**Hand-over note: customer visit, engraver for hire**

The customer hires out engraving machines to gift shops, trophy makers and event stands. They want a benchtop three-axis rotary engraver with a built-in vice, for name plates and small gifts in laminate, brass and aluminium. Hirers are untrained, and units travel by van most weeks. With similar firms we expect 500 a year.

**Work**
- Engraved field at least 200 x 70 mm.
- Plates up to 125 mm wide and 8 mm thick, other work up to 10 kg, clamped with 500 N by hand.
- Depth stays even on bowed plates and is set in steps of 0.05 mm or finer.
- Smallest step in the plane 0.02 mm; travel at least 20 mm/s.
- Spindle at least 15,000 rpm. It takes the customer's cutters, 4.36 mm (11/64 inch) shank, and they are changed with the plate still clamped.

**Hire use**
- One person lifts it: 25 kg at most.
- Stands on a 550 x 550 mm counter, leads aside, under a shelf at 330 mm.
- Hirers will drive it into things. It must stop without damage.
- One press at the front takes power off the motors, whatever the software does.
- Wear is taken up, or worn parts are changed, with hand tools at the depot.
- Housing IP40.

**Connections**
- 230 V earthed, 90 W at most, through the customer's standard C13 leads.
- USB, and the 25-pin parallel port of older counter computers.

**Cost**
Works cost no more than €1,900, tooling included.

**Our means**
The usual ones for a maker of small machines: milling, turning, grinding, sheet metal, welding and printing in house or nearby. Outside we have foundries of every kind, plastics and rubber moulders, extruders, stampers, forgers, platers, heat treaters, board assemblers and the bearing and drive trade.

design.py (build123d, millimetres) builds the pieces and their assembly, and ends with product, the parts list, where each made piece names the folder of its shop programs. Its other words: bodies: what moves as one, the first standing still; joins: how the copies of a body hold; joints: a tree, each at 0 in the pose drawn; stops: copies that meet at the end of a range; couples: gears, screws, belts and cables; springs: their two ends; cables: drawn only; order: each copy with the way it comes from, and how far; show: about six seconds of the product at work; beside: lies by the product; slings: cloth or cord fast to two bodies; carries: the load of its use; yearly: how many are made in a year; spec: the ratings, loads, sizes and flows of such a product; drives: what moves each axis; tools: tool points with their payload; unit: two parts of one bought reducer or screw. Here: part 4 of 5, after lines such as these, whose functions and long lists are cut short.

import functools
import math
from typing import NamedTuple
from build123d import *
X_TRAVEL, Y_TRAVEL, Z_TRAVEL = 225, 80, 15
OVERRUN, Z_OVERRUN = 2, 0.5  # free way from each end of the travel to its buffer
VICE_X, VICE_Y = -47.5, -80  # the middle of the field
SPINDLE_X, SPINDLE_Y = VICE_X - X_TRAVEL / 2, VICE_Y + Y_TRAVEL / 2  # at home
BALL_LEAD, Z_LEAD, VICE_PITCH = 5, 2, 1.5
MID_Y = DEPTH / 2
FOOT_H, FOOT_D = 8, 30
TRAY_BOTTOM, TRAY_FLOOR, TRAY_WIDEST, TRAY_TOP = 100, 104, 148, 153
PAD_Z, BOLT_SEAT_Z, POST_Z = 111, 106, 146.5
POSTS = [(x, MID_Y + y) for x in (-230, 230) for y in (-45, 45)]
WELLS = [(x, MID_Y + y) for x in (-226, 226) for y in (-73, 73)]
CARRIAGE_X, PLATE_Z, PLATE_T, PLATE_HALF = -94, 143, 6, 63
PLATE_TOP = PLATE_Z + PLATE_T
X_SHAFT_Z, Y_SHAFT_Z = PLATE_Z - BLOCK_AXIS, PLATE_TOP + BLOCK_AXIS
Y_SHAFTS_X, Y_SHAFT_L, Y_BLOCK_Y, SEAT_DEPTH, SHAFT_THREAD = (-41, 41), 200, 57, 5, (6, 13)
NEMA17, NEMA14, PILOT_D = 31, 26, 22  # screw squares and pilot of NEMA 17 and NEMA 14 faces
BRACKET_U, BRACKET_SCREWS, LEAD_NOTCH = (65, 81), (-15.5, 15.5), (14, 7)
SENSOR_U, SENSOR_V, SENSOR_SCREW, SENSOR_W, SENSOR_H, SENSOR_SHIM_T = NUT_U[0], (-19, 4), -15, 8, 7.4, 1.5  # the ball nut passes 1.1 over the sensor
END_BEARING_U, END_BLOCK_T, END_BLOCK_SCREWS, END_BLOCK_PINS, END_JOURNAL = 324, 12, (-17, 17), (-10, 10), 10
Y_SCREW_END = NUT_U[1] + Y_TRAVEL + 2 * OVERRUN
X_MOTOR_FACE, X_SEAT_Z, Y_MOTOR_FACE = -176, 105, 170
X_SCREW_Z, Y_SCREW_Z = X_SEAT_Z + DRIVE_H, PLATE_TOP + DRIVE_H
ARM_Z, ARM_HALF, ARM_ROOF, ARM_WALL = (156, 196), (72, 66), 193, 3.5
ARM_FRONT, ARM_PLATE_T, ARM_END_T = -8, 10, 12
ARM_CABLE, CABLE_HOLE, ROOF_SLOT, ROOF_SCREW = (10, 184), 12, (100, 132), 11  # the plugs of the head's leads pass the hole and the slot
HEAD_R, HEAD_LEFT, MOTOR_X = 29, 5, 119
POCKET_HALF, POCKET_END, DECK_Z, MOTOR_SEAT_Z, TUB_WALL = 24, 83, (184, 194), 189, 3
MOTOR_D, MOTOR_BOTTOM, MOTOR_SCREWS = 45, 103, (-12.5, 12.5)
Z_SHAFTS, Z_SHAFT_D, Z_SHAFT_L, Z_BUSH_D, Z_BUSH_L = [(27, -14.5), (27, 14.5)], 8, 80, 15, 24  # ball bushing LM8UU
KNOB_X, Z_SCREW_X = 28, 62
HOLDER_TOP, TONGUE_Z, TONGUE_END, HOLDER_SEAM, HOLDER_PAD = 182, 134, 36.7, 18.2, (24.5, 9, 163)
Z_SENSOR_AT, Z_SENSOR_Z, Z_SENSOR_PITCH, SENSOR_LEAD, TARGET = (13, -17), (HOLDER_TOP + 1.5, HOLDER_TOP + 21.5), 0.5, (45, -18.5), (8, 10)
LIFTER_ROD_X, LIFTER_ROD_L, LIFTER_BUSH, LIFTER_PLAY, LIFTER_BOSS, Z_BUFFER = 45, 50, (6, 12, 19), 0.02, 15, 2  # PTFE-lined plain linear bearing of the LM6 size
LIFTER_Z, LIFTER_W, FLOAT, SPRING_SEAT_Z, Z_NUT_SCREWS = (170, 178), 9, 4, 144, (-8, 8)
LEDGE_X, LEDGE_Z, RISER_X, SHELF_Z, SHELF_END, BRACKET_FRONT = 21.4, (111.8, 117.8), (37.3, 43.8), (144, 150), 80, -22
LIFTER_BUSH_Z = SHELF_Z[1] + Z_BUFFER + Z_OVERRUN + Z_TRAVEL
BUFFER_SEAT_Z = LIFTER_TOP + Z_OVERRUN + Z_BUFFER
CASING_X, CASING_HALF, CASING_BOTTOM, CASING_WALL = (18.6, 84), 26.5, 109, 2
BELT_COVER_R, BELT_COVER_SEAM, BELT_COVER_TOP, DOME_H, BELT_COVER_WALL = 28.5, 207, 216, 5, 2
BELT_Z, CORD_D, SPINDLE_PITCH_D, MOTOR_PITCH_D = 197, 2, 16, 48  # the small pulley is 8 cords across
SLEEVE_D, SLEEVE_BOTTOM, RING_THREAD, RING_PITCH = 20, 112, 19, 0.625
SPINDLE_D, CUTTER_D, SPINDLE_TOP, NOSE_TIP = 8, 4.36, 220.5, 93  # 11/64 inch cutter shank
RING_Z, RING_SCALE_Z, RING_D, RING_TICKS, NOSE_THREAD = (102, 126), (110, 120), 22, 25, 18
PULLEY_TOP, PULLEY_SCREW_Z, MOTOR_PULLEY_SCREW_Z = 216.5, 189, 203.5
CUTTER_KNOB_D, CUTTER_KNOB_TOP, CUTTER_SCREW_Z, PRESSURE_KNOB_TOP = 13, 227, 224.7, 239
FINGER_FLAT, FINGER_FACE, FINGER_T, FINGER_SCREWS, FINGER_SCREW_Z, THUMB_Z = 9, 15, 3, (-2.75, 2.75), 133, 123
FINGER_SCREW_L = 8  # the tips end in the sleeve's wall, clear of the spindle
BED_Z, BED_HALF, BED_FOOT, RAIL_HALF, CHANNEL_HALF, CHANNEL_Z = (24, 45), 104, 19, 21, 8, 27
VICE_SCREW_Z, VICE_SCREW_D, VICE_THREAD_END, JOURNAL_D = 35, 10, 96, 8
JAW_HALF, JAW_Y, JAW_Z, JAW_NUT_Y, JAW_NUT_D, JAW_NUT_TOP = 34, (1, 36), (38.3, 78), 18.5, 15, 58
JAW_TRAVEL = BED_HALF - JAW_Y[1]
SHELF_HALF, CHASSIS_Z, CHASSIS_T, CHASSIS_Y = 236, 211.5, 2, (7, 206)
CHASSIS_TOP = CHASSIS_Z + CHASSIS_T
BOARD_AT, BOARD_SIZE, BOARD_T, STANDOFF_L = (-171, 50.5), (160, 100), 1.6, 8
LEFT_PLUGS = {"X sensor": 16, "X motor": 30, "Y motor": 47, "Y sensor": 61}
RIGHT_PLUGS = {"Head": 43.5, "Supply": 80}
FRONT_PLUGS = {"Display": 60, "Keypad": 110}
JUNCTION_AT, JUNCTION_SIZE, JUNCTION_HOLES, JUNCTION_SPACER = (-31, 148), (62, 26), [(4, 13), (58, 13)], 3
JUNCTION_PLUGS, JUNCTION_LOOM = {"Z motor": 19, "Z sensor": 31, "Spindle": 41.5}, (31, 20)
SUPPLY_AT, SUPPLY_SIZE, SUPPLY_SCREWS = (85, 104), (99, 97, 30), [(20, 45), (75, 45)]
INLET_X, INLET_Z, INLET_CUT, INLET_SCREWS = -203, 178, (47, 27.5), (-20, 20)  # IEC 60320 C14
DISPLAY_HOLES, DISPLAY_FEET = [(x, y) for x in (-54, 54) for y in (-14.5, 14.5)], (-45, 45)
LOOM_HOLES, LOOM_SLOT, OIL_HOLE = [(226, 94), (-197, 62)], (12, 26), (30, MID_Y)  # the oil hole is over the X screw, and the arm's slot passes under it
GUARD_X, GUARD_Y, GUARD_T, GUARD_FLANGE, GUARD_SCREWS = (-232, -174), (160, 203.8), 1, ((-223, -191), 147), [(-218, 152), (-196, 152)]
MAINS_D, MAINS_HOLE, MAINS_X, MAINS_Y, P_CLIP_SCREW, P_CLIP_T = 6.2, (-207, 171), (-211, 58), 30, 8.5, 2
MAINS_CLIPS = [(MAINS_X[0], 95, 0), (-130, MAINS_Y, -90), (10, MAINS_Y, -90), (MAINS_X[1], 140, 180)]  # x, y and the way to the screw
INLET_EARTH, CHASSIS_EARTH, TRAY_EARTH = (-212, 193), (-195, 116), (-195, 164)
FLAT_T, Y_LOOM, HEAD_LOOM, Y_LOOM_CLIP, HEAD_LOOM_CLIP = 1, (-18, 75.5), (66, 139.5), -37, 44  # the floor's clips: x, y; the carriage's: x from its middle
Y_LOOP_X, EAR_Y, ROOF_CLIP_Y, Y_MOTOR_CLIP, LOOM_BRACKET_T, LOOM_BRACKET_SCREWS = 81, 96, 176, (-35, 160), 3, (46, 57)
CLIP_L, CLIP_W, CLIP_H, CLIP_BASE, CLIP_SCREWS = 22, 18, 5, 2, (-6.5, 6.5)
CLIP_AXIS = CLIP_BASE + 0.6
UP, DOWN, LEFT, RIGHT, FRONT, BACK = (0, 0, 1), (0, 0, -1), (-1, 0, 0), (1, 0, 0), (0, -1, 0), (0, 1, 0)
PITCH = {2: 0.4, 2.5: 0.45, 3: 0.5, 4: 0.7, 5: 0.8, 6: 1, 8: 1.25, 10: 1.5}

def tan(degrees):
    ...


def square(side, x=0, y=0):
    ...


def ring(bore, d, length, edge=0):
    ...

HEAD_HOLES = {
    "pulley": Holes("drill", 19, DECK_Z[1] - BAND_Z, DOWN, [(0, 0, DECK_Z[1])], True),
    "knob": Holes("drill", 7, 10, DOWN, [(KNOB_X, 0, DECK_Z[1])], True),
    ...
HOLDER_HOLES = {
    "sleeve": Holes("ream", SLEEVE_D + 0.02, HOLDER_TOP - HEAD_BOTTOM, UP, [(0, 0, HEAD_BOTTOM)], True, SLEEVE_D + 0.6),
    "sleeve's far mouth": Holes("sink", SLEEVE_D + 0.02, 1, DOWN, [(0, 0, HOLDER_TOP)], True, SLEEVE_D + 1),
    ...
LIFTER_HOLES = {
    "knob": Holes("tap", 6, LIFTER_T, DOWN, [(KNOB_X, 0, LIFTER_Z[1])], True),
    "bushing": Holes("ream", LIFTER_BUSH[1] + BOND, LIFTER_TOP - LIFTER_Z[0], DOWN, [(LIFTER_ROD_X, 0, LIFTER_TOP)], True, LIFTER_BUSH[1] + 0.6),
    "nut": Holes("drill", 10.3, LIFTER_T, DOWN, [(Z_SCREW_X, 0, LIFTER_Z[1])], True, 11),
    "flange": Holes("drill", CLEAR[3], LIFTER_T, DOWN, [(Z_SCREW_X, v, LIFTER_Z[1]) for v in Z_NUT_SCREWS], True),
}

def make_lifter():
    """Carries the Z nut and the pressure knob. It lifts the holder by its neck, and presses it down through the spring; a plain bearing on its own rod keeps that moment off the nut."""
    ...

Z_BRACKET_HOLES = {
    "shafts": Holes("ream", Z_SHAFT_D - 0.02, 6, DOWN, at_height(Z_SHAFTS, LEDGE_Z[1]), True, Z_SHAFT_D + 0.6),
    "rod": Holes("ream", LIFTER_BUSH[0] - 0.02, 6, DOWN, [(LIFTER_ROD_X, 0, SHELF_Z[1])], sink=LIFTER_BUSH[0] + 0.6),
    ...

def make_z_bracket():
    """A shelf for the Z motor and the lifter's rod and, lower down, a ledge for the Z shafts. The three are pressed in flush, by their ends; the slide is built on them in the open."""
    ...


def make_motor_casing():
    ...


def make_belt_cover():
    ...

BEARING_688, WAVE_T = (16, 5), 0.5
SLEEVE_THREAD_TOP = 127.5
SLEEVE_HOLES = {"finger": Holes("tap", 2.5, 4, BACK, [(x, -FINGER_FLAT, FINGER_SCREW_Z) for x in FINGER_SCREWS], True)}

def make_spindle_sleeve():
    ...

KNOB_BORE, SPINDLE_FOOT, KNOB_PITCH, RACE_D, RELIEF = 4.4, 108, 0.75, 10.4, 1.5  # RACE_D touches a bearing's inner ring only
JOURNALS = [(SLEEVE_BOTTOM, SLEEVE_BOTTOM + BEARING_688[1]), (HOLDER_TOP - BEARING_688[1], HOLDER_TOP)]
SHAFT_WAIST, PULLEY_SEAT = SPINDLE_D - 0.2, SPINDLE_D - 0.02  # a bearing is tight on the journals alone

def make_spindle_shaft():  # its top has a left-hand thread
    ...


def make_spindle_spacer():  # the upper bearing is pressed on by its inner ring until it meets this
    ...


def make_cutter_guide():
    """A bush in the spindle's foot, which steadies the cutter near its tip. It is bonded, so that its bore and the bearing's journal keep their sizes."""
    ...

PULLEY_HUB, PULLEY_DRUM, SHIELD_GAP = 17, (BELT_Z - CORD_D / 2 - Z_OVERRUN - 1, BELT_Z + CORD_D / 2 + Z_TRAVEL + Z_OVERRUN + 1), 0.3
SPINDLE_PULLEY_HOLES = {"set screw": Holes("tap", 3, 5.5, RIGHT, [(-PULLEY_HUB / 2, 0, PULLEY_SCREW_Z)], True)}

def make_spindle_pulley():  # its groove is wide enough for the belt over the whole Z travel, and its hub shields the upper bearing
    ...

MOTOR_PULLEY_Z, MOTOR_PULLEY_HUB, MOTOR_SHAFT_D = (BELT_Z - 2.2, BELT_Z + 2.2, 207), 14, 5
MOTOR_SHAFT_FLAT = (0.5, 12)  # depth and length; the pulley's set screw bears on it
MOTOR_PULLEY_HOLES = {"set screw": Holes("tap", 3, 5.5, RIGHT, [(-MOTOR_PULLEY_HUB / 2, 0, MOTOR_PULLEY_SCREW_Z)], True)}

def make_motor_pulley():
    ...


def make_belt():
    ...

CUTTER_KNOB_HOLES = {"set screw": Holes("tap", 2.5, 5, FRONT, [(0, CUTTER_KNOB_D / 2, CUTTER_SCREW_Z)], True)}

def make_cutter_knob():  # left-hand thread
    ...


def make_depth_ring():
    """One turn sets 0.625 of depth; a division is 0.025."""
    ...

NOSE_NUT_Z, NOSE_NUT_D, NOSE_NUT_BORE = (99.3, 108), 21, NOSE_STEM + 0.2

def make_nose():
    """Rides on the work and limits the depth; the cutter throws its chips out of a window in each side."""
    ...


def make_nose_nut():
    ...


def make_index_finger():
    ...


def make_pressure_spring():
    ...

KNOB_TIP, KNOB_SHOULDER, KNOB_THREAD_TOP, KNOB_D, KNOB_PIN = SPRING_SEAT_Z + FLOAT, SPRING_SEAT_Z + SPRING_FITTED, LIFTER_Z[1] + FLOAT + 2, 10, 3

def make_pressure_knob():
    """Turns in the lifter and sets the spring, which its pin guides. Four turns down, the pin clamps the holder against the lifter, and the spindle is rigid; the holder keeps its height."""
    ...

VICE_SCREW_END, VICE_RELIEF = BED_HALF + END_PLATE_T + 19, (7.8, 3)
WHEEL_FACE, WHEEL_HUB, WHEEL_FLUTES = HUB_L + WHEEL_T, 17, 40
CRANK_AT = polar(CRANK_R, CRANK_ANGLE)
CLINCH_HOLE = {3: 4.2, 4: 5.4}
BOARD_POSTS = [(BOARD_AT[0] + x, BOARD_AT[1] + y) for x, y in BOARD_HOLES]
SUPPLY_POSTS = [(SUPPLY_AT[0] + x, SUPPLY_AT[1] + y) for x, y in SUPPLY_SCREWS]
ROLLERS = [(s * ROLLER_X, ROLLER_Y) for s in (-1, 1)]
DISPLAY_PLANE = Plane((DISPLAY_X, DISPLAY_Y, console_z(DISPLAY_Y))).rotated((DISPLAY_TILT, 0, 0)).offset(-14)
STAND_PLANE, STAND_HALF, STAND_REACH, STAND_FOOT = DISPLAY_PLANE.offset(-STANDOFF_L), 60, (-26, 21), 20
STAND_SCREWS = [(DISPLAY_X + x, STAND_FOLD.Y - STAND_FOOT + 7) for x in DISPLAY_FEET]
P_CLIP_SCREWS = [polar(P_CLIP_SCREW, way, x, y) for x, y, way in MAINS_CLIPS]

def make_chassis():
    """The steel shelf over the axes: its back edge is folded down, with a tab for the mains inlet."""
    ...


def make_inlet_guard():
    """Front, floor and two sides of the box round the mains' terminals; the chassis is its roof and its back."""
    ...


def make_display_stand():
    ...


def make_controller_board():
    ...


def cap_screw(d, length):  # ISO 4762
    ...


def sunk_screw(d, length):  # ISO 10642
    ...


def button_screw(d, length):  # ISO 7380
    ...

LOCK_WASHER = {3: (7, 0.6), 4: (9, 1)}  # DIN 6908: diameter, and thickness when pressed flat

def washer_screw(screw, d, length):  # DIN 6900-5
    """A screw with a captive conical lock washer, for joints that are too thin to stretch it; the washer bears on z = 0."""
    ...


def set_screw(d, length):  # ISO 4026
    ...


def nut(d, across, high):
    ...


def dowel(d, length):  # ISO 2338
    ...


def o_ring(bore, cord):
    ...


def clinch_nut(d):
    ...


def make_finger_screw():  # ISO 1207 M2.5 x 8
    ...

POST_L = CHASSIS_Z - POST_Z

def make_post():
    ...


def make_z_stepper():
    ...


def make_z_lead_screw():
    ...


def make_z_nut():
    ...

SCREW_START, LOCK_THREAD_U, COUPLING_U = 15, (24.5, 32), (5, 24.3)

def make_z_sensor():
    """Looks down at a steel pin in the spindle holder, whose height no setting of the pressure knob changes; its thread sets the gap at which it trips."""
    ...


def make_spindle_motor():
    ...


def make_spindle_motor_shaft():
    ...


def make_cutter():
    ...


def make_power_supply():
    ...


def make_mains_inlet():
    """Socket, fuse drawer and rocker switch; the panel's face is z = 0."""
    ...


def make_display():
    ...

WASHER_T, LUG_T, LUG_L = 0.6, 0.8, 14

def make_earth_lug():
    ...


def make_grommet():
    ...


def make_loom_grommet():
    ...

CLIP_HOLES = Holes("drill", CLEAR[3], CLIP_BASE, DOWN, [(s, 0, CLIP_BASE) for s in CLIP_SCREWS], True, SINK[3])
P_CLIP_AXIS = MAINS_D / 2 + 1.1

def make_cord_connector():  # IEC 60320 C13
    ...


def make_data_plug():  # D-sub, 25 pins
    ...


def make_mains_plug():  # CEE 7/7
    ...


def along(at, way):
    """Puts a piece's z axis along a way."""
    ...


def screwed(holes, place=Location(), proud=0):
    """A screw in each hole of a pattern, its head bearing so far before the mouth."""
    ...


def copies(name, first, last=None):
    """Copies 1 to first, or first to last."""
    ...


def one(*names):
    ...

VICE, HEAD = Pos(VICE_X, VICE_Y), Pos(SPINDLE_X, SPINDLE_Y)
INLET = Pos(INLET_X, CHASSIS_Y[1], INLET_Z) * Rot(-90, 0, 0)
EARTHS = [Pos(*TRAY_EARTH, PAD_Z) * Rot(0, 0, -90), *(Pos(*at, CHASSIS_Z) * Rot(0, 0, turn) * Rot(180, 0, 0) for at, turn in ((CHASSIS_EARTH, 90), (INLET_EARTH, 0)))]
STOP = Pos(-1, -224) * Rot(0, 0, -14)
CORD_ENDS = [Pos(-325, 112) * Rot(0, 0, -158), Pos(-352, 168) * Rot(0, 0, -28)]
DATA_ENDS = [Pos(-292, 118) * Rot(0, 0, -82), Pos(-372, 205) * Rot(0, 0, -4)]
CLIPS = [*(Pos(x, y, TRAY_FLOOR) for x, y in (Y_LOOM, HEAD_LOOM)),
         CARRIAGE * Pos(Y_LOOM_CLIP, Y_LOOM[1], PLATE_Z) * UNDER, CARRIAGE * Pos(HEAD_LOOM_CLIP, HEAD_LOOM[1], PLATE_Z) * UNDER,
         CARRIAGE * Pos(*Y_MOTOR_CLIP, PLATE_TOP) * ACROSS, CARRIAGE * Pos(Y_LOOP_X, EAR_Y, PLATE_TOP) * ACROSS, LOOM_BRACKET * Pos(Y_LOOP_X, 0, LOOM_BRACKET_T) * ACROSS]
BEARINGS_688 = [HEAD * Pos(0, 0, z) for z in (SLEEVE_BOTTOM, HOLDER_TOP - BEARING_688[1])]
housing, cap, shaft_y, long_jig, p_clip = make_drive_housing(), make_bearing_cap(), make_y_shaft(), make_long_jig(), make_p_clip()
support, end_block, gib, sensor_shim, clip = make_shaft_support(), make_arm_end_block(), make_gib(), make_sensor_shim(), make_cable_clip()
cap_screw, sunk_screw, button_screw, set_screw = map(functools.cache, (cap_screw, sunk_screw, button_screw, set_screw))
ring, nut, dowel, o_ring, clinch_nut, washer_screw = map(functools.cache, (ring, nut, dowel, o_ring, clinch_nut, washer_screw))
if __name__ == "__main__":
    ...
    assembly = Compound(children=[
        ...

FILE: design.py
        *[HEAD * Pos(LIFTER_ROD_X, 0, z) * o_ring(LIFTER_BUSH[0], Z_BUFFER) for z in (SHELF_Z[1] + Z_BUFFER / 2, BUFFER_SEAT_Z - Z_BUFFER / 2)],  # Z buffer
        HEAD * make_z_bracket(),  # Z bracket-1
        *[p * cap_screw(3, 10) for p in screwed(HEAD_HOLES["bracket"], HEAD, -HEAD_HOLES["bracket"].recess[1])],  # Z bracket screw
        HEAD * Pos(Z_SCREW_X, 0, SHELF_Z[0]) * make_z_stepper(),  # Z stepper-1
        HEAD * Pos(Z_SCREW_X, 0, SHELF_Z[0]) * make_z_lead_screw(),  # Z lead screw-1
        HEAD * Pos(Z_SCREW_X, 0, LIFTER_Z[0]) * make_z_nut(),  # Z nut-1
        *[p * sunk_screw(3, 10) for p in screwed(Z_BRACKET_HOLES["motor"], HEAD) + screwed(HEAD_HOLES["motor"], HEAD)],  # Motor screw
        HEAD * make_lifter(),  # Lifter-1
        HEAD * Pos(LIFTER_ROD_X, 0, LIFTER_BUSH_Z) * ring(LIFTER_BUSH[0] + LIFTER_PLAY, *LIFTER_BUSH[1:], 0.3),  # Lifter bush-1
        HEAD * Pos(LIFTER_ROD_X, 0, SHELF_Z[0]) * dowel(LIFTER_BUSH[0], LIFTER_ROD_L),  # Lifter rod-1
        *[p * button_screw(3, 12) for p in screwed(LIFTER_HOLES["flange"], HEAD)],  # Z nut screw
        HEAD * Pos(KNOB_X, 0, SPRING_SEAT_Z) * make_pressure_spring(),  # Pressure spring-1
        HEAD * Pos(KNOB_X) * make_pressure_knob(),  # Pressure knob-1
        HEAD * Pos(*Z_SENSOR_AT) * make_z_sensor(),  # Z sensor-1
        HEAD * Pos(*Z_SENSOR_AT, DECK_Z[1]) * nut(5, 8, 2.5),  # Sensor nut-1
        HEAD * Pos(*Z_SENSOR_AT, HOLDER_TOP - TARGET[1]) * dowel(*TARGET),  # Sensor target-1
        HEAD * make_motor_casing(),  # Motor casing-1
        *[p * sunk_screw(3, 8) for p in screwed(Z_BRACKET_HOLES["casing"], HEAD, LEDGE_Z[0] - CASING_BOTTOM)],  # Casing screw
        HEAD * make_spindle_sleeve(),  # Spindle sleeve-1
        *[p * set_screw(4, 12) for p in screwed(HOLDER_HOLES["set screw"], HEAD, 12 + SLEEVE_D / 2 - HOLDER_PAD[0])],  # Sleeve screw
        *[p * ring(8, 10.6, 5) for p in BEARINGS_688],  # Spindle bearing inner
        *[p * ring(10.7, 16, 5, 0.3) for p in BEARINGS_688],  # Spindle bearing outer
        BEARINGS_688[1] * Pos(0, 0, -WAVE_T) * ring(13, 15.8, WAVE_T),  # Wave washer-1
        HEAD * make_spindle_shaft(),  # Spindle shaft-1
        HEAD * Pos(0, 0, JOURNALS[0][1]) * make_spindle_spacer(),  # Spindle spacer-1
        HEAD * Pos(0, 0, SPINDLE_FOOT) * make_cutter_guide(),  # Cutter guide-1
        HEAD * make_spindle_pulley(),  # Spindle pulley-1
        *[p * set_screw(3, 4) for p in screwed(SPINDLE_PULLEY_HOLES["set screw"], HEAD, 4 + (PULLEY_SEAT - PULLEY_HUB) / 2)],  # Pulley screw
        *[p * set_screw(3, 4) for p in screwed(MOTOR_PULLEY_HOLES["set screw"], HEAD * Pos(MOTOR_X), 4 + (MOTOR_SHAFT_D - MOTOR_PULLEY_HUB) / 2 - MOTOR_SHAFT_FLAT[0])],  # Pulley screw
        HEAD * Pos(MOTOR_X) * make_spindle_motor(),  # Spindle motor-1
        HEAD * Pos(MOTOR_X) * make_spindle_motor_shaft(),  # Spindle motor shaft-1
        HEAD * Pos(MOTOR_X) * make_motor_pulley(),  # Motor pulley-1
        HEAD * Pos(0, 0, BELT_Z) * make_belt(),  # Belt-1
        HEAD * make_belt_cover(),  # Belt cover-1
        *[p * cap_screw(3, 10) for p in screwed(HEAD_HOLES["belt cover"], HEAD, BELT_COVER_WALL)],  # Belt cover screw
        HEAD * make_cutter_knob(),  # Cutter knob-1
        HEAD * make_cutter(),  # Cutter-1
        *[p * set_screw(2.5, 4) for p in screwed(CUTTER_KNOB_HOLES["set screw"], HEAD, 4 + (CUTTER_D - CUTTER_KNOB_D) / 2)],  # Cutter screw
        HEAD * make_depth_ring(),  # Depth ring-1
        HEAD * make_nose(),  # Nose-1
        HEAD * make_nose_nut(),  # Nose nut-1
        HEAD * make_index_finger(),  # Index finger-1
        *[p * make_finger_screw() for p in screwed(SLEEVE_HOLES["finger"], HEAD, FINGER_FACE - FINGER_FLAT)],  # Finger screw

        *[Pos(x, y, POST_Z) * make_post() for x, y in POSTS],  # Post
        make_chassis(),  # Chassis-1
        *[Pos(x, y, CHASSIS_TOP) * washer_screw(cap_screw, 4, 10) for x, y in POSTS + ROLLERS],  # Chassis screw
        *[p * ring(4.3, 8, WASHER_T) for p in EARTHS],  # Toothed washer
        *[p * Pos(0, 0, WASHER_T) * make_earth_lug() for p in EARTHS],  # Earth lug
        *[p * Pos(0, 0, WASHER_T + LUG_T) * button_screw(4, 8) for p in EARTHS],  # Earth screw
        *[along((x, y, CHASSIS_Z), DOWN) * clinch_nut(4) for x, y in WELLS],  # Clinch nut M4
        *[Pos(x, y, CHASSIS_TOP) * clinch_nut(4) for x, y in (CHASSIS_EARTH, INLET_EARTH)],  # Clinch nut M4
        *[along((x, y, CHASSIS_Z), DOWN) * clinch_nut(3) for x, y in STAND_SCREWS + P_CLIP_SCREWS],  # Clinch nut M3
        *[Pos(x, y, CHASSIS_TOP) * clinch_nut(3) for x, y in GUARD_SCREWS],  # Clinch nut M3
        *[INLET * along((0, y, -CHASSIS_T), DOWN) * clinch_nut(3) for y in INLET_SCREWS],  # Clinch nut M3
        *[Pos(x, y, CHASSIS_Z) * ring(3, CLINCH_HOLE[3], STANDOFF_L) for x, y in BOARD_POSTS],  # Standoff
        *[STAND_PLANE.location * Pos(x, y) * ring(3, CLINCH_HOLE[3], STANDOFF_L) for x, y in DISPLAY_HOLES],  # Standoff
        Pos(*BOARD_AT, CHASSIS_Z + STANDOFF_L) * make_controller_board(),  # Controller board-1
        Pos(*SUPPLY_AT, CHASSIS_TOP) * make_power_supply(),  # Power supply-1
        INLET * make_mains_inlet(),  # Mains inlet-1
        make_inlet_guard(),  # Inlet guard-1
        *[along((x, y, CHASSIS_Z - GUARD_T), DOWN) * washer_screw(button_screw, 3, 6) for x, y in GUARD_SCREWS],  # Guard screw
        make_display_stand(),  # Display stand-1
        DISPLAY_PLANE.location * make_display(),  # Display-1
        *[Pos(x, y, CHASSIS_Z + STANDOFF_L + BOARD_T) * button_screw(3, 6) for x, y in BOARD_POSTS],  # Small screw
        *[along((x, y, CHASSIS_Z), DOWN) * washer_screw(button_screw, 3, 6) for x, y in SUPPLY_POSTS],  # Supply screw
        *[INLET * Pos(0, y, 2) * button_screw(3, 6) for y in INLET_SCREWS],  # Small screw
        *[Pos(x, y, CHASSIS_TOP + CHASSIS_T) * button_screw(3, 6) for x, y in STAND_SCREWS],  # Small screw
        *[DISPLAY_PLANE.location * Pos(x, y, 1.6) * button_screw(3, 6) for x, y in DISPLAY_HOLES],  # Small screw
        Pos(*MAINS_HOLE, CHASSIS_Z) * make_grommet(),  # Grommet-1
        *[Pos(x, y, CHASSIS_Z) * make_loom_grommet() for x, y in LOOM_HOLES],  # Loom grommet
        *[Pos(x, y, CHASSIS_TOP) * Rot(0, 0, way) * p_clip for x, y, way in MAINS_CLIPS],  # Mains clip
        *[Pos(x, y, CHASSIS_TOP + P_CLIP_T) * button_screw(3, 6) for x, y in P_CLIP_SCREWS],  # Mains clip screw
        *[p * clip for p in CLIPS],  # Cable clip
        *[p * sunk_screw(3, 6) for c in CLIPS for p in screwed(CLIP_HOLES, c)],  # Clip screw
        CORD_ENDS[0] * make_cord_connector(),  # Cord connector-1
        CORD_ENDS[1] * make_mains_plug(),  # Mains plug-1
        *[p * make_data_plug() for p in DATA_ENDS],  # Data plug
    ])


# ================================================================ product
GREY, BEIGE, ALUMINIUM, CASTING = "#b9bcbd paint", "#cfcec2 plastic", "aluminium 6061-T6", "aluminium A356"


def made(name, material, finish, **more):
    return {name: {"folder": name.lower().replace(" ", "_"), "material": material, "finish": finish, **more}}


def thread(male, d, pitch, start, end):
    return {"male": male, "d": d, "pitch": pitch, "from": start, "to": end}


def axial(male, d, pitch, z0, z1):
    return thread(male, d, pitch, [0, 0, z0], [0, 0, z1])


def tapped(d, points, z0, z1):
    return [thread(False, d, PITCH[d], [x, y, z0], [x, y, z1]) for x, y in points]


def bought(name, material, finish, grams, **more):
    return {"bought": name, "material": material, "finish": finish, "grams": grams, **more}


def put(names, way=None, travel=40, **more):
    step = {"put": one(names) if isinstance(names, str) and names[0] != "@" else [names] if isinstance(names, str) else names}
    return {**step, "from": list(way), "travel": travel, **more} if way else {**step, **more}


def group(name, *steps):
    return {"group": name, "steps": list(steps)}


def bearing(name, k):
    return [f"{name} inner-{k}", f"{name} outer-{k}"]


def drive_steps(k, axis, way, end_bearing=False):
    """Builds drive k (1 or 2) aside; way points from the motor toward the screw. An end bearing is pressed on first, while the screw's other end can stand on the anvil."""
    back = tuple(-v for v in way)
    first, last = ([put(bearing("End bearing", 1), way)], [put("End bearing block", way)]) if end_bearing else ([], [])
    return [
        group(f"{axis} housing", put([f"Drive housing-{k}"]), put(copies("Locating pin", 2 * k + 1, 2 * k + 2), DOWN), put([f"Bearing shim-{k}"], way),
              put(bearing("Screw bearing", 2 * k - 1), way), put(bearing("Screw bearing", 2 * k), way), put([f"Bearing cap-{k}"], way), put(copies("Cap screw", 4 * k - 3, 4 * k), way)),
        group(f"{axis} drive", put(one(f"{axis} ball screw", f"{axis} ball nut")), *first, put(f"{axis} nut bracket", back, 90), put(copies("Nut screw", 2 * k - 1, 2 * k), way, 300),
              put(f"@{axis} housing", back, 60), put([f"Bearing spacer-{k}"], back, 45), put([f"Lock nut-{k}"], back, 45), put([f"Coupling-{k}"], back, 45),
              put([f"Stepper-{k}", f"Stepper shaft-{k}"], back), put(copies("Stepper screw", 4 * k - 3, 4 * k), way, 9), *last)]


def clip_steps(first, last, way, travel=60):
    return [put(copies("Cable clip", first, last), way, travel), put(copies("Clip screw", 2 * first - 1, 2 * last), way, travel)]


def turning(k):
    """What turns with ball screw k."""
    return [f"{n}-{k}" for n in ("Stepper shaft", "Coupling", "Lock nut", "Bearing spacer")] + copies("Screw bearing inner", 2 * k - 1, 2 * k)


def in_head(x, y, z):
    return [SPINDLE_X + x, SPINDLE_Y + y, z]


STEPPER = "stepper motor NEMA 17, 200 steps, 1.5 A, 0.42 N m, shaft 5 x 14.5"
SCREW_BEARING = "angular contact ball bearing 708A, 8 x 22 x 7, matched for preload in pairs"
Z_ACTUATOR = "lead screw stepper NEMA 14, 200 steps, 0.8 A, 0.12 N m, Tr8 x 2 with flange nut"
SPINDLE_MOTOR = "DC motor 24 V 20 W, 1.1 A, 5700 rpm, 45 x 86, shaft 5 with a flat"
SCREEN = "black coated cloth, 52 x 340 x 0.25"
X_SCREW, Y_SCREW = (f"ball screw 12 x 5, {length} long, with preloaded flange nut" for length in (END_BEARING_U + END_JOURNAL - SCREW_START, Y_SCREW_END - SCREW_START))
PIECES = {
    **made("Base", CASTING, GREY), **made("Tray", CASTING, GREY), **made("Head", CASTING, GREY), **made("Carriage", CASTING, "aluminium"),
    **made("Cover", "ABS V0", BEIGE), **made("Port lid", "ABS V0", BEIGE), **made("Belt cover", "ABS", BEIGE), **made("Motor casing", "ABS", "black plastic"),
    **made("Vice bed", "aluminium 6063-T6", "aluminium"), **made("Front jaw", ALUMINIUM, "#5d6166 anodised aluminium"), **made("Rear jaw", ALUMINIUM, "#5d6166 anodised aluminium"),
    **made("Vice screw", "free-cutting steel 11SMnPb30", "blackened steel", threads=[axial(True, VICE_SCREW_D, VICE_PITCH, -VICE_THREAD_END, -VICE_RELIEF[1]), axial(True, VICE_SCREW_D, VICE_PITCH, VICE_RELIEF[1], VICE_THREAD_END)]),
    **{k: v for n in ("Front jaw nut", "Rear jaw nut") for k, v in made(n, "brass C360", "brass", threads=[thread(False, VICE_SCREW_D, VICE_PITCH, [0, -JAW_NUT_D / 2, 0], [0, JAW_NUT_D / 2, 0])]).items()},
    **made("Gib", "brass C360", "brass"), **made("Thrust collar", "free-cutting steel 11SMnPb30", "blackened steel"), **made("End plate", "mild steel S235", "blackened steel"),
    **made("Crank handle", ALUMINIUM, "#1c1c1e anodised aluminium", threads=[axial(True, 5, PITCH[5], -RELIEF, -10)]),
    **{k: v for n in ("Jig", "Ruled jig", "Drilled jig", "Notched jig") for k, v in made(n, "phenolic laminate", "#9c3322 plastic").items()}, **made("Long jig", ALUMINIUM, "aluminium"),
    **made("Stop slider", "mild steel S235", "blackened steel"), **made("Stop block", ALUMINIUM, "aluminium"),
    **{k: v for n in ("Shaft support", "Drive housing", "X nut bracket", "Y nut bracket", "End bearing block", "Arm end block",
                      "Z bracket", "Spindle pulley", "Motor pulley") for k, v in made(n, ALUMINIUM, "aluminium").items()},
    **made("Lifter", ALUMINIUM, "aluminium", threads=tapped(6, [(KNOB_X, 0)], *LIFTER_Z)), **made("Screw guard", "aluminium 6063-T6", "aluminium"), **made("Loom bracket", "aluminium 5052-H32", "aluminium"),
    **made("Bearing cap", "stainless steel 304", "stainless steel"), **made("Sensor shim", "aluminium 5052-H32", "aluminium"), **made("Bearing spacer", "stainless steel 303", "stainless steel"),
    **made("Arm", "aluminium 6063-T6", GREY), **made("Arm plate", ALUMINIUM, "aluminium"), **made("Mask", "steel DC01", "black paint"),
    **made("Spindle holder", ALUMINIUM, GREY), **made("Pressure spring", "spring steel", "steel"),
    **made("Pressure knob", "free-cutting steel 11SMnPb30", "blackened steel", threads=[axial(True, 6, PITCH[6], KNOB_SHOULDER, KNOB_THREAD_TOP)]),
    **made("Spindle sleeve", "stainless steel 303", "stainless steel", threads=[axial(True, RING_THREAD, RING_PITCH, SLEEVE_BOTTOM, SLEEVE_THREAD_TOP)]),
    **made("Spindle shaft", "alloy steel 42CrMo4", "steel", threads=[axial(True, SPINDLE_D, KNOB_PITCH, PULLEY_TOP, SPINDLE_TOP)]),
    **made("Cutter guide", "phosphor bronze", "bronze"), **made("Spindle spacer", "stainless steel 303", "stainless steel"),
    **made("Cutter knob", "brass C360", "brass", threads=[axial(False, SPINDLE_D, KNOB_PITCH, PULLEY_TOP, SPINDLE_TOP)]),
    **made("Depth ring", "brass C360", "nickel", threads=[axial(False, RING_THREAD, RING_PITCH, SLEEVE_BOTTOM, RING_Z[1]), axial(True, NOSE_THREAD, 1, RING_Z[0], NOSE_NUT_Z[1])]),
    **made("Nose", "stainless steel 303", "stainless steel"),
    **made("Nose nut", "brass C360", "nickel", threads=[axial(False, NOSE_THREAD, 1, RING_Z[0], NOSE_NUT_Z[1])]),
    **made("Index finger", ALUMINIUM, "#1c1c1e anodised aluminium"),
    **{k: v for n in ("Chassis", "Display stand", "Inlet guard") for k, v in made(n, "galvanised steel DX51D", "zinc steel").items()},
    **made("Controller board", "FR4", "green"), **made("Junction board", "FR4", "green"),

    "Foot": bought("rubber foot 30 x 8 with M6 stud", "rubber", "black rubber", 12, threads=[axial(True, 6, 1, FOOT_H, FOOT_H + 10)]),
    "Keypad": bought("membrane keypad, 12 embossed keys, self-adhesive", "PET", "#9a9ca8 plastic", 12),
    "Display": bought("LCD module 2 x 20 characters, 5 V", "glass", "#6f7870 plastic", 40),
    "Power supply": bought("enclosed power supply 100-240 V to 24 V 3.2 A 77 W", "steel", "zinc steel", 250, threads=tapped(3, SUPPLY_SCREWS, 0, 5)),
    "Mains inlet": bought("mains inlet IEC 60320 C14 with two-pole switch and two fuses T 2 A, 250 V", "PA6", "black plastic", 35),
    "Stepper": bought(STEPPER, "steel", "black paint", 280, threads=tapped(3, square(NEMA17), 0, -4.5)), "Stepper shaft": bought(STEPPER, "steel", "steel", 8),
    "Z stepper": bought(Z_ACTUATOR, "steel", "black paint", 130, threads=tapped(3, square(NEMA14), 0, -4.5)), "Z lead screw": bought(Z_ACTUATOR, "steel", "steel", 17),
    "Z nut": bought(Z_ACTUATOR, "phosphor bronze", "brass", 8, threads=tapped(3, [(0, v) for v in Z_NUT_SCREWS], 0, -3.5)),
    "X ball screw": bought(X_SCREW, "steel", "steel", 252, threads=[axial(True, 8, 0.75, *LOCK_THREAD_U)]),
    "X ball nut": bought(X_SCREW, "steel", "steel", 130),
    "Y ball screw": bought(Y_SCREW, "steel", "steel", 116, threads=[axial(True, 8, 0.75, *LOCK_THREAD_U)]),
    "Y ball nut": bought(Y_SCREW, "steel", "steel", 130),
    "Coupling": bought("clamp beam coupling 18 x 19, bores 5", "aluminium", "aluminium", 12),
    "Ball bushing": bought("linear ball bushing LM16UU 16 x 28 x 37", "steel", "steel", 70), "Z bushing": bought("linear ball bushing LM8UU 8 x 15 x 24", "steel", "steel", 16),
    "Screw bearing inner": bought(SCREW_BEARING, "steel", "steel", 4), "Screw bearing outer": bought(SCREW_BEARING, "steel", "steel", 8),
    "Bearing shim": bought("shim ring DIN 988 16 x 22 x 0.5", "steel", "steel", 0.7),
    "X shaft": bought("linear guide shaft 16 h6 x 370, hardened to 60 HRC and ground", "steel", "steel", 584),
    "Y shaft": bought("linear guide shaft 16 h6 x 200, hardened to 60 HRC and ground, both ends tapped M6", "steel", "steel", 308,
                      threads=[axial(False, 6, PITCH[6], 0, SHAFT_THREAD[1]), axial(False, 6, PITCH[6], Y_SHAFT_L, Y_SHAFT_L - SHAFT_THREAD[1])]),
    "Z shaft": bought("linear guide shaft 8 h6 x 80, hardened to 60 HRC and ground", "steel", "steel", 31),
    "Lifter rod": bought("linear guide shaft 6 h6 x 50, hardened to 60 HRC and ground", "steel", "steel", 11),
    "Lifter bush": bought("plain linear bearing 6 F8 x 12 x 19, PTFE-lined aluminium shell", "aluminium", "aluminium", 4),
    "Finger screw": bought(f"slotted cheese head screw ISO 1207 M2.5 x {FINGER_SCREW_L}", "steel", "nickel", 0.5, threads=[axial(True, 2.5, PITCH[2.5], 0, -FINGER_SCREW_L)]),
    **{name: bought(f"{head} screw M{d} x {length} with captive conical lock washer, DIN 6900-5", "steel", "blackened steel", grams, threads=[axial(True, d, PITCH[d], 0, LOCK_WASHER[d][1] - length)])
       for head, d, length, grams, names in (("socket cap", 4, 10, 2.4, ("Housing screw", "Chassis screw")), ("socket button head", 3, 6, 0.7, ("Guard screw", "Supply screw"))) for name in names},
    "Home sensor": bought("flat inductive proximity sensor 23 x 8 x 7.4, NPN, 12-24 V, range 2.5", "PBT-GF30", "black plastic", 3),
    "Z sensor": bought("inductive proximity sensor M5 x 0.5 x 20, NPN, 12-24 V, range 1.5", "stainless steel", "stainless steel", 3, threads=[axial(True, 5, Z_SENSOR_PITCH, *Z_SENSOR_Z)]),
    "Spindle motor": bought(SPINDLE_MOTOR, "steel", "black paint", 460, threads=tapped(3, [(0, v) for v in MOTOR_SCREWS], MOTOR_SEAT_Z, MOTOR_SEAT_Z - 6)),
    "Spindle motor shaft": bought(SPINDLE_MOTOR, "steel", "steel", 14),
    "Belt": bought("round belt, polyurethane 80 Shore A, 2 x 320", "TPU", "#c9862b rubber", 1.2),
    "Cutter": bought("engraving cutter 4.36 x 134, HSS", "steel", "steel", 15),
    "Wave washer": bought("wave washer 13 x 15.8 for bearing preload", "spring steel", "steel", 0.2),
    "Thumb screw": bought("knurled screw DIN 653 M3 x 7", "steel", "nickel", 2, threads=[axial(True, 3, PITCH[3], 0, -7)]),
    "Post": bought("hexagon spacer M4 x 65, male and female", "steel", "zinc steel", 27, threads=[axial(True, 4, PITCH[4], 0, -8), axial(False, 4, PITCH[4], POST_L, POST_L - 10)]),
    **{f"{side} screen roller": bought(f"spring roller 16 x 54 for a roll-up way cover, {side.lower()}-hand spring", "aluminium", "aluminium", 25, threads=[axial(False, 4, PITCH[4], CHASSIS_Z, CHASSIS_Z - 9)])
       for side in ("Left", "Right")},
    "Left screen": bought(SCREEN, "fabric", "black fabric", 5), "Right screen": bought(SCREEN, "fabric", "black fabric", 5),
    "Cord connector": bought("moulded connector IEC 60320 C13, 10 A", "PVC", "black plastic", 25), "Mains plug": bought("moulded mains plug CEE 7/7, 16 A", "PVC", "black plastic", 45),
    "Data plug": bought("moulded D-sub plug, 25 pins", "PVC", "#c9c2ac plastic", 25),
    "Toothed washer": bought("toothed lock washer DIN 6798 A 4.3", "spring steel", "zinc steel", 0.15), "Earth lug": bought("ring lug M4, crimped", "copper", "tin", 1),
    "Handwheel": bought("diamond-cut grip knob 48 with a pinned 8 mm bush and an M5 insert for a handle", "PA6-GF30", "black plastic", 45, threads=tapped(5, [CRANK_AT], WHEEL_FACE, WHEEL_FACE - 12)),
    "Handwheel pin": bought("spring pin ISO 8752 3 x 16", "spring steel", "blackened steel", 0.6),
    "Cover sleeve": bought("flanged compression limiter for M4, 4.5 x 5.65 x 3, for a 5.5 moulded hole", "steel", "zinc steel", 0.3),
    "Grommet": bought("grommet 10 x 14 x 2", "rubber", "black rubber", 1), "Loom grommet": bought("oval grommet for a 12 x 26 slot in 2 mm sheet", "rubber", "black rubber", 1.5),
    "Cable clip": bought("screw-down flat cable clamp, 16 wide", "PA6", "white plastic", 1), "Mains clip": bought("P-clip for a 6.4 cable", "PA6", "white plastic", 0.6),
    "Cable bush": bought("slit push-in cable bush 10 x 12 x 10, flanged", "rubber", "black rubber", 0.5), "Junction spacer": bought("spacer sleeve 3.2 x 6 x 3", "brass", "nickel", 0.5),
    "Hole plug": bought("push-in plug for a 6.6 hole in a 4 mm wall, flanged", "rubber", "black rubber", 0.3),
    "Vent mesh": bought("self-adhesive nylon filter mesh, 0.5 openings", "PA6", "black plastic", 1), "Stop spacer": bought("spacer sleeve 3.2 x 6 x 15", "steel", "zinc steel", 2),
    **{name: {"bought": size} for size, names in {
        "BEARING 608": ("End bearing inner", "End bearing outer"), "BEARING 688": ("Spindle bearing inner", "Spindle bearing outer"),
        "ISO2338 6x16": ("Leg dowel",), "ISO2338 5x16": ("Jaw pin",), "ISO2338 8x10": ("Sensor target",), "ISO2338 4x10": ("Locating pin",), "ORING 16x3": ("Buffer",), "ORING 6x2": ("Z buffer",),
        "ISO4762 M8x35": ("Leg bolt",), "ISO4762 M6x12": ("Tongue screw",), "ISO4762 M5x35": ("End block bolt",), "ISO4762 M5x16": ("Support bolt",), "ISO4762 M5x12": ("Bed bolt", "Head bolt"),
        "ISO4762 M4x16": ("Nut screw",), "ISO4762 M4x8": ("Cover screw",), "ISO4762 M3x10": ("Belt cover screw", "Z bracket screw"),
        "ISO4762 M3x8": ("Stepper screw",), "ISO4762 M3x12": ("Sensor screw",),
        "ISO10642 M6x16": ("Shaft screw",), "ISO10642 M3x10": ("Roof screw", "Motor screw"), "ISO10642 M3x8": ("Casing screw",), "ISO10642 M3x6": ("Clip screw",),
        "ISO7380 M4x12": ("End plate screw",), "ISO7380 M4x10": ("Carriage screw",), "ISO7380 M4x8": ("Earth screw",), "ISO7380 M3x25": ("Stop block screw",), "ISO7380 M3x12": ("Z nut screw",),
        "ISO7380 M3x10": ("Arm screw",), "ISO7380 M3x8": ("Cap screw", "Junction screw"),
        "ISO7380 M3x6": ("Small screw", "Mask screw", "Loom bracket screw", "Mains clip screw"),
        "ISO4026 M5x6": ("Support screw",), "ISO4026 M4x16": ("Gib screw",), "ISO4026 M4x12": ("Sleeve screw",),
        "ISO4026 M3x4": ("Pulley screw",), "ISO4026 M3x3": ("Collar screw",), "ISO4026 M2.5x4": ("Cutter screw",), "ISO4032 M4": ("Gib nut",), "ISO4035 M5x0.5": ("Sensor nut",), "ISO4035 M8x0.75": ("Lock nut",),
        "CLINCH M4": ("Clinch nut M4",), "CLINCH M3": ("Clinch nut M3",), "STANDOFF M3x8": ("Standoff",)}.items() for name in names},
}

BODIES = {
    "frame": one("Base"),
    "x screw": one("X ball screw") + turning(1) + one("End bearing inner"),
    "carriage": one("Carriage", "X ball nut", "X nut bracket", "Mask", "Left screen", "Right screen") + copies("Ball bushing", 8) + copies("Carriage screw", 2) + copies("Locating pin", 5, 6)
    + copies("Nut screw", 2) + copies("Mask screw", 2) + ["Drive housing-2", "Stepper-2", "Bearing cap-2", "Bearing shim-2"] + copies("Screw bearing outer", 3, 4) + copies("Housing screw", 5, 8)
    + copies("Stepper screw", 5, 8) + copies("Cap screw", 5, 8) + ["Home sensor-2", "Sensor shim-2", "Sensor screw-2"] + copies("Cable clip", 3, 6) + copies("Clip screw", 5, 12),
    "y screw": one("Y ball screw") + turning(2),
    "arm": one("Arm", "Arm plate", "Screw guard", "Cable bush", "Y ball nut", "Y nut bracket", "Head", "Z bracket", "Z stepper", "Lifter rod", "Z sensor", "Sensor nut", "Motor casing", "Spindle motor", "Belt", "Belt cover")
    + copies("Y shaft", 2) + copies("Arm end block", 2) + copies("Shaft screw", 4) + copies("Roof screw", 4) + copies("Arm screw", 6) + copies("Head bolt", 4) + copies("Nut screw", 3, 4)
    + copies("Buffer", 5, 8) + copies("Z shaft", 2) + copies("Z buffer", 2) + copies("Z bracket screw", 2) + copies("Motor screw", 6) + copies("Casing screw", 2) + copies("Belt cover screw", 2)
    + one("Junction board", "Loom bracket") + copies("Junction spacer", 2) + copies("Junction screw", 2) + copies("Loom bracket screw", 2) + ["Cable clip-7"] + copies("Clip screw", 13, 14)
    + copies("Locating pin", 7, 8),
    "z screw": one("Z lead screw"),
    "lifter": one("Lifter", "Lifter bush", "Z nut") + copies("Z nut screw", 2),
    "pressure knob": one("Pressure knob"),
    "slide": one("Spindle holder", "Pressure spring", "Sensor target", "Spindle sleeve", "Sleeve screw", "Wave washer", "Index finger")
    + copies("Z bushing", 4) + copies("Spindle bearing outer", 2) + copies("Finger screw", 2) + ["Thumb screw-2"],
    "depth ring": one("Depth ring", "Nose", "Nose nut"),
    "spindle": one("Spindle shaft", "Spindle spacer", "Cutter guide", "Spindle pulley", "Pulley screw", "Cutter knob", "Cutter", "Cutter screw") + copies("Spindle bearing inner", 2),
    "motor rotor": one("Spindle motor shaft", "Motor pulley") + ["Pulley screw-2"],
    "handwheel": one("Vice screw", "Thrust collar", "Collar screw", "Handwheel", "Handwheel pin", "Crank handle"),
    "front jaw": one("Front jaw", "Front jaw nut", "Gib", "Ruled jig") + copies("Gib screw", 2) + copies("Gib nut", 2) + copies("Jaw pin", 2),
    "rear jaw": one("Rear jaw", "Rear jaw nut", "Jig") + ["Gib-2"] + copies("Gib screw", 3, 4) + copies("Gib nut", 3, 4) + copies("Jaw pin", 3, 4),
}

X_RANGE, Y_RANGE, Z_RANGE = [-OVERRUN, X_TRAVEL + OVERRUN], [-OVERRUN, Y_TRAVEL + OVERRUN], [-Z_OVERRUN, Z_TRAVEL + Z_OVERRUN]
KNOB_RANGE = [360 * (KNOB_SHOULDER - LIFTER_Z[1]) / PITCH[6], 360 * FLOAT / PITCH[6]]
VICE_TURNS = 360 * JAW_TRAVEL / VICE_PITCH
VICE_MIDDLE = [VICE_X, VICE_Y, VICE_SCREW_Z]

JOINTS = [
    {"name": "x", "type": "slide", "on": "frame", "moves": "carriage", "at": [CARRIAGE_X, MID_Y, X_SHAFT_Z], "axis": RIGHT, "range": X_RANGE},
    {"name": "y", "type": "slide", "on": "carriage", "moves": "arm", "at": [CARRIAGE_X, Y_BLOCK_Y, Y_SHAFT_Z], "axis": FRONT, "range": Y_RANGE},
    {"name": "z", "type": "slide", "on": "arm", "moves": "lifter", "at": in_head(LIFTER_ROD_X, 0, LIFTER_Z[1]), "axis": DOWN, "range": Z_RANGE},
    {"name": "pressure", "type": "screw", "on": "lifter", "moves": "pressure knob", "at": in_head(KNOB_X, 0, LIFTER_Z[1]), "axis": DOWN, "pitch": PITCH[6], "range": KNOB_RANGE,
     "comes_out": True, "holds_by": ["Pressure spring-1", "Pressure knob-1"]},
    # The work lifts the holder against the spring. The pressure knob, screwed down, takes up this float until the spindle is rigid.
    {"name": "float", "type": "slide", "on": "lifter", "moves": "slide", "at": in_head(Z_SHAFTS[0][0], 0, 161), "axis": UP, "range": [0, FLOAT], "after": {"z": 8}, "holds_by": "load"},
    {"name": "depth", "type": "screw", "on": "slide", "moves": "depth ring", "at": in_head(0, 0, RING_SCALE_Z[1]), "axis": UP, "pitch": RING_PITCH, "range": [-23 * 360, 270],
     "comes_out": True, "holds_by": ["Thumb screw-2", "Depth ring-1"]},
    {"name": "spindle", "type": "hinge", "on": "slide", "moves": "spindle", "at": in_head(0, 0, 147), "axis": DOWN},
    {"name": "x screw", "type": "hinge", "on": "frame", "moves": "x screw", "at": [X_MOTOR_FACE + 40, MID_Y, X_SCREW_Z], "axis": RIGHT},
    {"name": "y screw", "type": "hinge", "on": "carriage", "moves": "y screw", "at": [CARRIAGE_X, Y_MOTOR_FACE - 40, Y_SCREW_Z], "axis": FRONT},
    {"name": "z screw", "type": "hinge", "on": "arm", "moves": "z screw", "at": in_head(Z_SCREW_X, 0, 131), "axis": DOWN},
    {"name": "motor rotor", "type": "hinge", "on": "arm", "moves": "motor rotor", "at": in_head(MOTOR_X, 0, 150), "axis": DOWN},
    {"name": "handwheel", "type": "hinge", "on": "frame", "moves": "handwheel", "at": [VICE_X, VICE_Y - BED_HALF, VICE_SCREW_Z], "axis": FRONT, "range": [0, VICE_TURNS]},
    {"name": "front jaw", "type": "slide", "on": "frame", "moves": "front jaw", "at": VICE_MIDDLE, "axis": FRONT, "range": [0, JAW_TRAVEL]},
    {"name": "rear jaw", "type": "slide", "on": "frame", "moves": "rear jaw", "at": VICE_MIDDLE, "axis": BACK, "range": [0, JAW_TRAVEL]},
]

ORDER = [
    put("Base"), put(copies("Foot", 5), DOWN), put("Tongue screw", UP),
    group("front jaw", put("Front jaw"), put(copies("Jaw pin", 2), UP)), group("rear jaw", put("Rear jaw"), put(copies("Jaw pin", 3, 4), UP)),
    # The vice is built aside, on its screw, so that the handwheel's hub lies on the anvil while its pin is pressed in.
    group("vice", put("Vice screw"), put("Front jaw nut", FRONT, 130), put("Rear jaw nut", BACK, 100), put("Thrust collar", FRONT), put("Collar screw", UP),
          put("@front jaw", UP), put("@rear jaw", UP), put("Vice bed", BACK, 210), put("Gib", FRONT, 110), put(["Gib-2"], BACK, 110), put(copies("Gib screw", 4), LEFT), put(copies("Gib nut", 4), LEFT),
          put("End plate", FRONT), put(copies("End plate screw", 2), FRONT), put("Handwheel", FRONT), put("Handwheel pin", UP), put("Crank handle", FRONT)),
    put("@vice", UP), put(copies("Bed bolt", 4), DOWN), put("Jig", UP), put("Ruled jig", UP),
    put(copies("Leg dowel", 2), UP), put("Tray", UP, 80), put(copies("Leg bolt", 4), UP, 90), put(copies("Hole plug", 2), UP, 60), put("Toothed washer", UP, 60), put("Earth lug", UP, 60), put("Earth screw", UP, 60),
    put(copies("Locating pin", 2) + copies("Locating pin", 9, 10), UP, 60), *clip_steps(1, 2, UP), put("Sensor shim", UP, 60), put("Home sensor", UP, 60), put("Sensor screw", UP, 60),
    *drive_steps(1, "X", RIGHT, True), put("@X drive", UP, 70), put(copies("Housing screw", 4), UP, 70), put(copies("End block bolt", 2), UP, 70),
    group("carriage", put("Carriage"), *[put([f"Ball bushing-{k}", f"Ball bushing-{k + 2}"], way, 45) for k, way in ((1, LEFT), (2, RIGHT), (5, FRONT), (6, BACK))],
          *clip_steps(3, 4, DOWN), *clip_steps(5, 6, UP), put(copies("X shaft", 2), RIGHT, 160), put(copies("Buffer", 2), LEFT), put(copies("Buffer", 3, 4), RIGHT),
          put(copies("Shaft support", 2), LEFT), put(copies("Shaft support", 3, 4), RIGHT), put(copies("Support screw", 4), UP, 70)),
    # The pinned front supports are tightened first; then, with the carriage run to each end, the rear ones and the nut's bracket.
    put("@carriage", UP, 70), put(copies("Support bolt", 2) + copies("Support bolt", 5, 6), UP, 90), put(copies("Support bolt", 3, 4) + copies("Support bolt", 7, 8), UP, 90),
    put(copies("Carriage screw", 2), UP, 60),
    *[put([f"{name}-2"], UP, 60) for name in ("Sensor shim", "Home sensor", "Sensor screw")],
    *drive_steps(2, "Y", FRONT), put("@Y drive", UP, 60), put(copies("Housing screw", 5, 8), UP, 60),
    group("lifter", put("Lifter"), put("Lifter bush", UP)),
    group("slide", put("Spindle holder"), put(copies("Z bushing", 2), DOWN), put(copies("Z bushing", 3, 4), UP), put("Sensor target", UP), put("@lifter", RIGHT)),
    group("z drive", put("Z bracket"), put(copies("Z shaft", 2), UP, 50), put("Lifter rod", UP), put(one("Z stepper", "Z lead screw", "Z nut"), DOWN, 80), put(copies("Motor screw", 4), UP, 60),
          put("Z buffer", UP, 50), put("@slide", UP, 70), put(copies("Z nut screw", 2), UP), put(["Z buffer-2"], UP)),
    # Each spindle bearing is pressed on by its inner ring, and its outer ring slips into the sleeve.
    group("spindle", put("Spindle shaft"), put("Cutter guide", DOWN), put(bearing("Spindle bearing", 1), UP, 125), put("Spindle spacer", UP, 125), put("Spindle sleeve", UP, 125),
          put("Wave washer", UP, 50), put(bearing("Spindle bearing", 2), UP, 50), put("Spindle pulley", UP, 50), put("Pulley screw", LEFT)),
    group("arm plate", put("Arm plate"), put(copies("Locating pin", 7, 8), FRONT), put("Screw guard", BACK), put(copies("Y shaft", 2), BACK), put(copies("Shaft screw", 2), FRONT),
          put(copies("Buffer", 5, 6), BACK, 210)),
    group("head", put("Head"), put("@z drive", DOWN, 70), put(copies("Z bracket screw", 2), BACK), put("Pressure spring", UP, 70), put("Pressure knob", UP, 70),
          put("Z sensor", UP), put("Sensor nut", UP),
          put("@spindle", DOWN, 125), put("Sleeve screw", LEFT), put(one("Spindle motor", "Spindle motor shaft"), DOWN, 80), put(copies("Motor screw", 5, 6), UP),
          put("Motor pulley", UP), put(["Pulley screw-2"], path=[[-8, 0, 0], [0, 0, 50]]),
          put("Belt", in_place="wound"),  # an endless belt, stretched and rolled onto its pulleys
          put("Belt cover", UP, 60), put(copies("Belt cover screw", 2), UP, 60),
          put("Motor casing", DOWN, 50), put(copies("Casing screw", 2), DOWN), put("Depth ring", DOWN), put("Index finger", FRONT), put(copies("Finger screw", 2), FRONT),
          put(["Thumb screw-2"], FRONT), put("Nose", DOWN), put("Nose nut", DOWN), put("Cutter knob", UP), put("Cutter", UP, 150), put("Cutter screw", BACK),
          put("@arm plate", BACK), put(copies("Head bolt", 4), BACK, 220), put("Cable bush", BACK)),
    put("@head", FRONT, 210), put(copies("Buffer", 7, 8), BACK), put(copies("Arm end block", 2), BACK), put(copies("Shaft screw", 3, 4), BACK),
    put("Arm", UP, 90), put(copies("Roof screw", 4), UP), put(copies("Arm screw", 6), UP), put("Loom bracket", UP), put(copies("Loom bracket screw", 2), UP), *clip_steps(7, 7, UP),
    put(copies("Junction spacer", 2), UP), put("Junction board", UP), put(copies("Junction screw", 2), UP),
    put("Mask", UP, 100), put(copies("Mask screw", 2), UP, 70), put(copies("Post", 4), UP, 80),
    group("display", put("Display stand"), *[put([n], -STAND_PLANE.z_dir, 12) for n in copies("Standoff", 6, 9)], put("Display", STAND_PLANE.z_dir), put(copies("Small screw", 10, 13), STAND_PLANE.z_dir)),
    group("chassis", put("Chassis"), put(copies("Clinch nut M4", 4) + copies("Clinch nut M3", 6) + copies("Standoff", 5), DOWN, 70), put(copies("Clinch nut M3", 9, 10), FRONT, 220),
          put(copies("Clinch nut M4", 5, 6) + copies("Clinch nut M3", 7, 8), UP), *[put(copies(name, 2, 3), DOWN, 70) for name in ("Toothed washer", "Earth lug", "Earth screw")],
          put(one("Grommet") + copies("Loom grommet", 2), UP), put("Controller board", UP), put(copies("Small screw", 5), UP), put("Power supply", UP), put(copies("Supply screw", 2), DOWN, 70),
          put("Mains inlet", BACK), put(copies("Small screw", 6, 7), BACK), put("Inlet guard", DOWN, 70), put(copies("Guard screw", 2), DOWN, 70),
          put(copies("Mains clip", 4), UP), put(copies("Mains clip screw", 4), UP), put("@display", UP, 90), put(copies("Small screw", 8, 9), UP, 90),
          put(one("Left screen roller", "Right screen roller"), DOWN, 70), put(copies("Chassis screw", 5, 6), UP)),
    put("@chassis", UP, 100), put(copies("Chassis screw", 4), UP, 90), put(one("Left screen", "Right screen"), in_place="wound"),
    group("cover", put("Cover"), put(copies("Cover sleeve", 4), DOWN, 70), put("Keypad", UP), put("Vent mesh", DOWN, 130)), put("@cover", UP, 150), put(copies("Cover screw", 4), UP, 90), put("Port lid", UP, 90),
    put(one("Drilled jig", "Notched jig") + copies("Long jig", 2), FRONT, 250),
    group("side stop", put("Stop slider"), put("Stop spacer", (STOP * Pos(0, 1)).position - STOP.position), put("Stop block", UP),
          put("Stop block screw", (STOP * Pos(1)).position - STOP.position), put("Thumb screw", STOP.position - (STOP * Pos(1)).position)),
    put("@side stop", UP, 300), put(one("Cord connector", "Mains plug") + copies("Data plug", 2), UP, 300),
]


def run(body, r, *corners):
    """A cable's way on one body: straight from corner to corner, with bends of radius r."""
    p = [Vector(*c) for c in corners]
    ways = [(b - a).normalized() for a, b in zip(p, p[1:])]
    stops = [(p[0], ways[0])]
    for k in range(1, len(p) - 1):
        room = min((p[k] - stops[-1][0]).length, (p[k + 1] - p[k]).length * (1 if k == len(p) - 2 else 0.5))
        back = min(r * tan(ways[k - 1].get_angle(ways[k]) / 2), room)
        stops += [(p[k] - ways[k - 1] * back, ways[k - 1]), (p[k] + ways[k] * back, ways[k])]
    stops.append((p[-1], ways[-1]))
    stops = [a for a, b in zip(stops, stops[1:]) if (a[0] - b[0]).length > 1] + stops[-1:]
    return [[body, [round(v, 1) for v in at], [round(v, 2) for v in way]] for at, way in stops]


def cable(d, finish, *runs):
    return {"d": d, "finish": f"{finish} rubber", "through": [stop for stops in runs for stop in stops]}


PLUG_Z, LOOM_Z = CHASSIS_Z + STANDOFF_L + BOARD_T + 2.5, 228
PLUGS = {**{k: (BOARD_AT[0] + 3, BOARD_AT[1] + y, PLUG_Z) for k, y in LEFT_PLUGS.items()}, **{k: (BOARD_AT[0] + x, BOARD_AT[1] + 6, PLUG_Z) for k, x in FRONT_PLUGS.items()},
         **{k: (BOARD_AT[0] + BOARD_SIZE[0] - 3, BOARD_AT[1] + y, PLUG_Z) for k, y in RIGHT_PLUGS.items()}}
TERMINAL_X, TERMINAL_Z, INLET_BACK = SUPPLY_AT[0] + 13, CHASSIS_TOP + 18, CHASSIS_Y[1] - 27


def down_left(plug, dx, dy):
    """From a plug on the board's left edge down through the chassis."""
    x, y = LOOM_HOLES[1][0] + dx, LOOM_HOLES[1][1] + dy
    return PLUGS[plug], (BOARD_AT[0] - 7, PLUGS[plug][1], PLUG_Z + 1), (x, y, LOOM_Z), (x, y, 160)


ON_FLOOR, UNDER_PLATE, ON_PLATE, ON_ROOF = TRAY_FLOOR + CLIP_AXIS, PLATE_Z - CLIP_AXIS, PLATE_TOP + CLIP_AXIS, ARM_Z[1] + LOOM_BRACKET_T + CLIP_AXIS
SENSOR_LEAD_Z = SENSOR_SHIM_T + SENSOR_H / 2


LOOM_R, JUNCTION_Z, LEAD_Z = 8, ARM_Z[1] + JUNCTION_SPACER + BOARD_T + 2.4, ARM_ROOF - LEAD_NOTCH[1] / 2


def carried(*corners):
    """Corners that are measured from the carriage's middle."""
    return [(CARRIAGE_X + x, y, z) for x, y, z in corners]


def to_carriage(plug, hole, k, turn, *end):
    """A flat cable along the tray's floor, through a rolling loop of radius 17 under the carriage, and round its left edge to y = turn."""
    y, edge = Y_LOOM[1] + k, k - PLATE_HALF - 8
    return cable(FLAT_T, "grey", run("frame", LOOM_R, *down_left(plug, *hole), (-186, y, ON_FLOOR), (Y_LOOM[0] + CLIP_L / 2, y, ON_FLOOR)),
                 run("carriage", LOOM_R, *carried((Y_LOOM_CLIP + CLIP_L / 2, y, UNDER_PLATE), (edge, y, UNDER_PLATE), (edge, 100, ON_PLATE), (edge, turn, ON_PLATE), *end)))


def head_loom(k):
    """Six ways of a flat cable, k from its middle: over the chassis and down at its right end, through a rolling loop under the carriage and another beside the arm, to the junction board."""
    hx, hy, fx, y, (px, py, pz) = LOOM_HOLES[0][0] + 3, LOOM_HOLES[0][1] + k, HEAD_LOOM[0], HEAD_LOOM[1] + k, PLUGS["Head"]
    x, clip, socket = Y_LOOP_X + k, ARM_FRONT + ROOF_CLIP_Y, (JUNCTION_AT[0] + JUNCTION_LOOM[0] - k, ARM_FRONT + JUNCTION_AT[1] + JUNCTION_LOOM[1])
    return cable(FLAT_T, "grey", run("frame", LOOM_R, (px, py + k, pz), (10, hy, LOOM_Z), (hx, hy, LOOM_Z), (hx, hy, 128), (208, 104 + k, ON_FLOOR), (178, y, ON_FLOOR), (fx - CLIP_L / 2, y, ON_FLOOR)),
                 run("carriage", LOOM_R, *carried((HEAD_LOOM_CLIP - CLIP_L / 2, y, UNDER_PLATE), (x, y, UNDER_PLATE), (x, HEAD_LOOM[1] - 15, UNDER_PLATE),
                                                  (x, EAR_Y + 16, ON_PLATE), (x, EAR_Y - CLIP_L / 2, ON_PLATE))),
                 run("arm", LOOM_R, *carried((x, clip - CLIP_L / 2, ON_ROOF), (x, clip + 20 + k, ON_ROOF), (socket[0], clip + 20 + k, JUNCTION_Z), (*socket, JUNCTION_Z))))


def to_head(plug, d, finish, k, *end, pin=0):
    """From the junction board down through the arm's roof, over the screw's guard and into the head; k from the middle of the bundle."""
    x, y, (hole, high), slot = JUNCTION_AT[0] + JUNCTION_PLUGS[plug] + pin, ARM_FRONT + JUNCTION_AT[1], ARM_CABLE, ARM_FRONT + ROOF_SLOT[1]
    way = carried((x, y + 3, JUNCTION_Z), (x, y - 5, JUNCTION_Z), (k, slot - 2, ARM_Z[1] + 3), (k, slot - 15, LEAD_Z), (k, 70, LEAD_Z), (hole + k, 18, high), (hole + k, ARM_FRONT - 17, high))
    return cable(d, finish, run("arm", 3 * d + 0.5, *way, *(in_head(*p) for p in end)))


MAINS_Z, CORE_D = CHASSIS_TOP + P_CLIP_AXIS, 2.2
SHEATH = [(*MAINS_HOLE, 200), (*MAINS_HOLE, 234), (MAINS_X[0], 142, 234), (MAINS_X[0], 112, MAINS_Z), (MAINS_X[0], MAINS_Y, MAINS_Z), (MAINS_X[1], MAINS_Y, MAINS_Z), (MAINS_X[1], 158, MAINS_Z)]


def mains_core(finish, k, terminal):
    """From the inlet through the sheath to the supply."""
    x, (hx, hy, hz), (ex, ey, ez) = INLET_X - 4 + 8 * k, SHEATH[0], SHEATH[-1]
    return cable(CORE_D, finish, run("frame", 7, (x, INLET_BACK, INLET_Z - 6), (x, hy, INLET_Z - 6), (hx + k, hy, hz - 10), (hx + k, hy, hz - 4)), run("frame", 3 * MAINS_D, *SHEATH),
                 run("frame", 7, (ex - k, ey + 6, ez), (ex - k, terminal, ez), (75, terminal, TERMINAL_Z), (TERMINAL_X, terminal, TERMINAL_Z)))


def lug_end(place, lead):
    return [tuple((place * Pos(x, 0, WASHER_T + 2)).position) for x in (LUG_L + lead, LUG_L)]
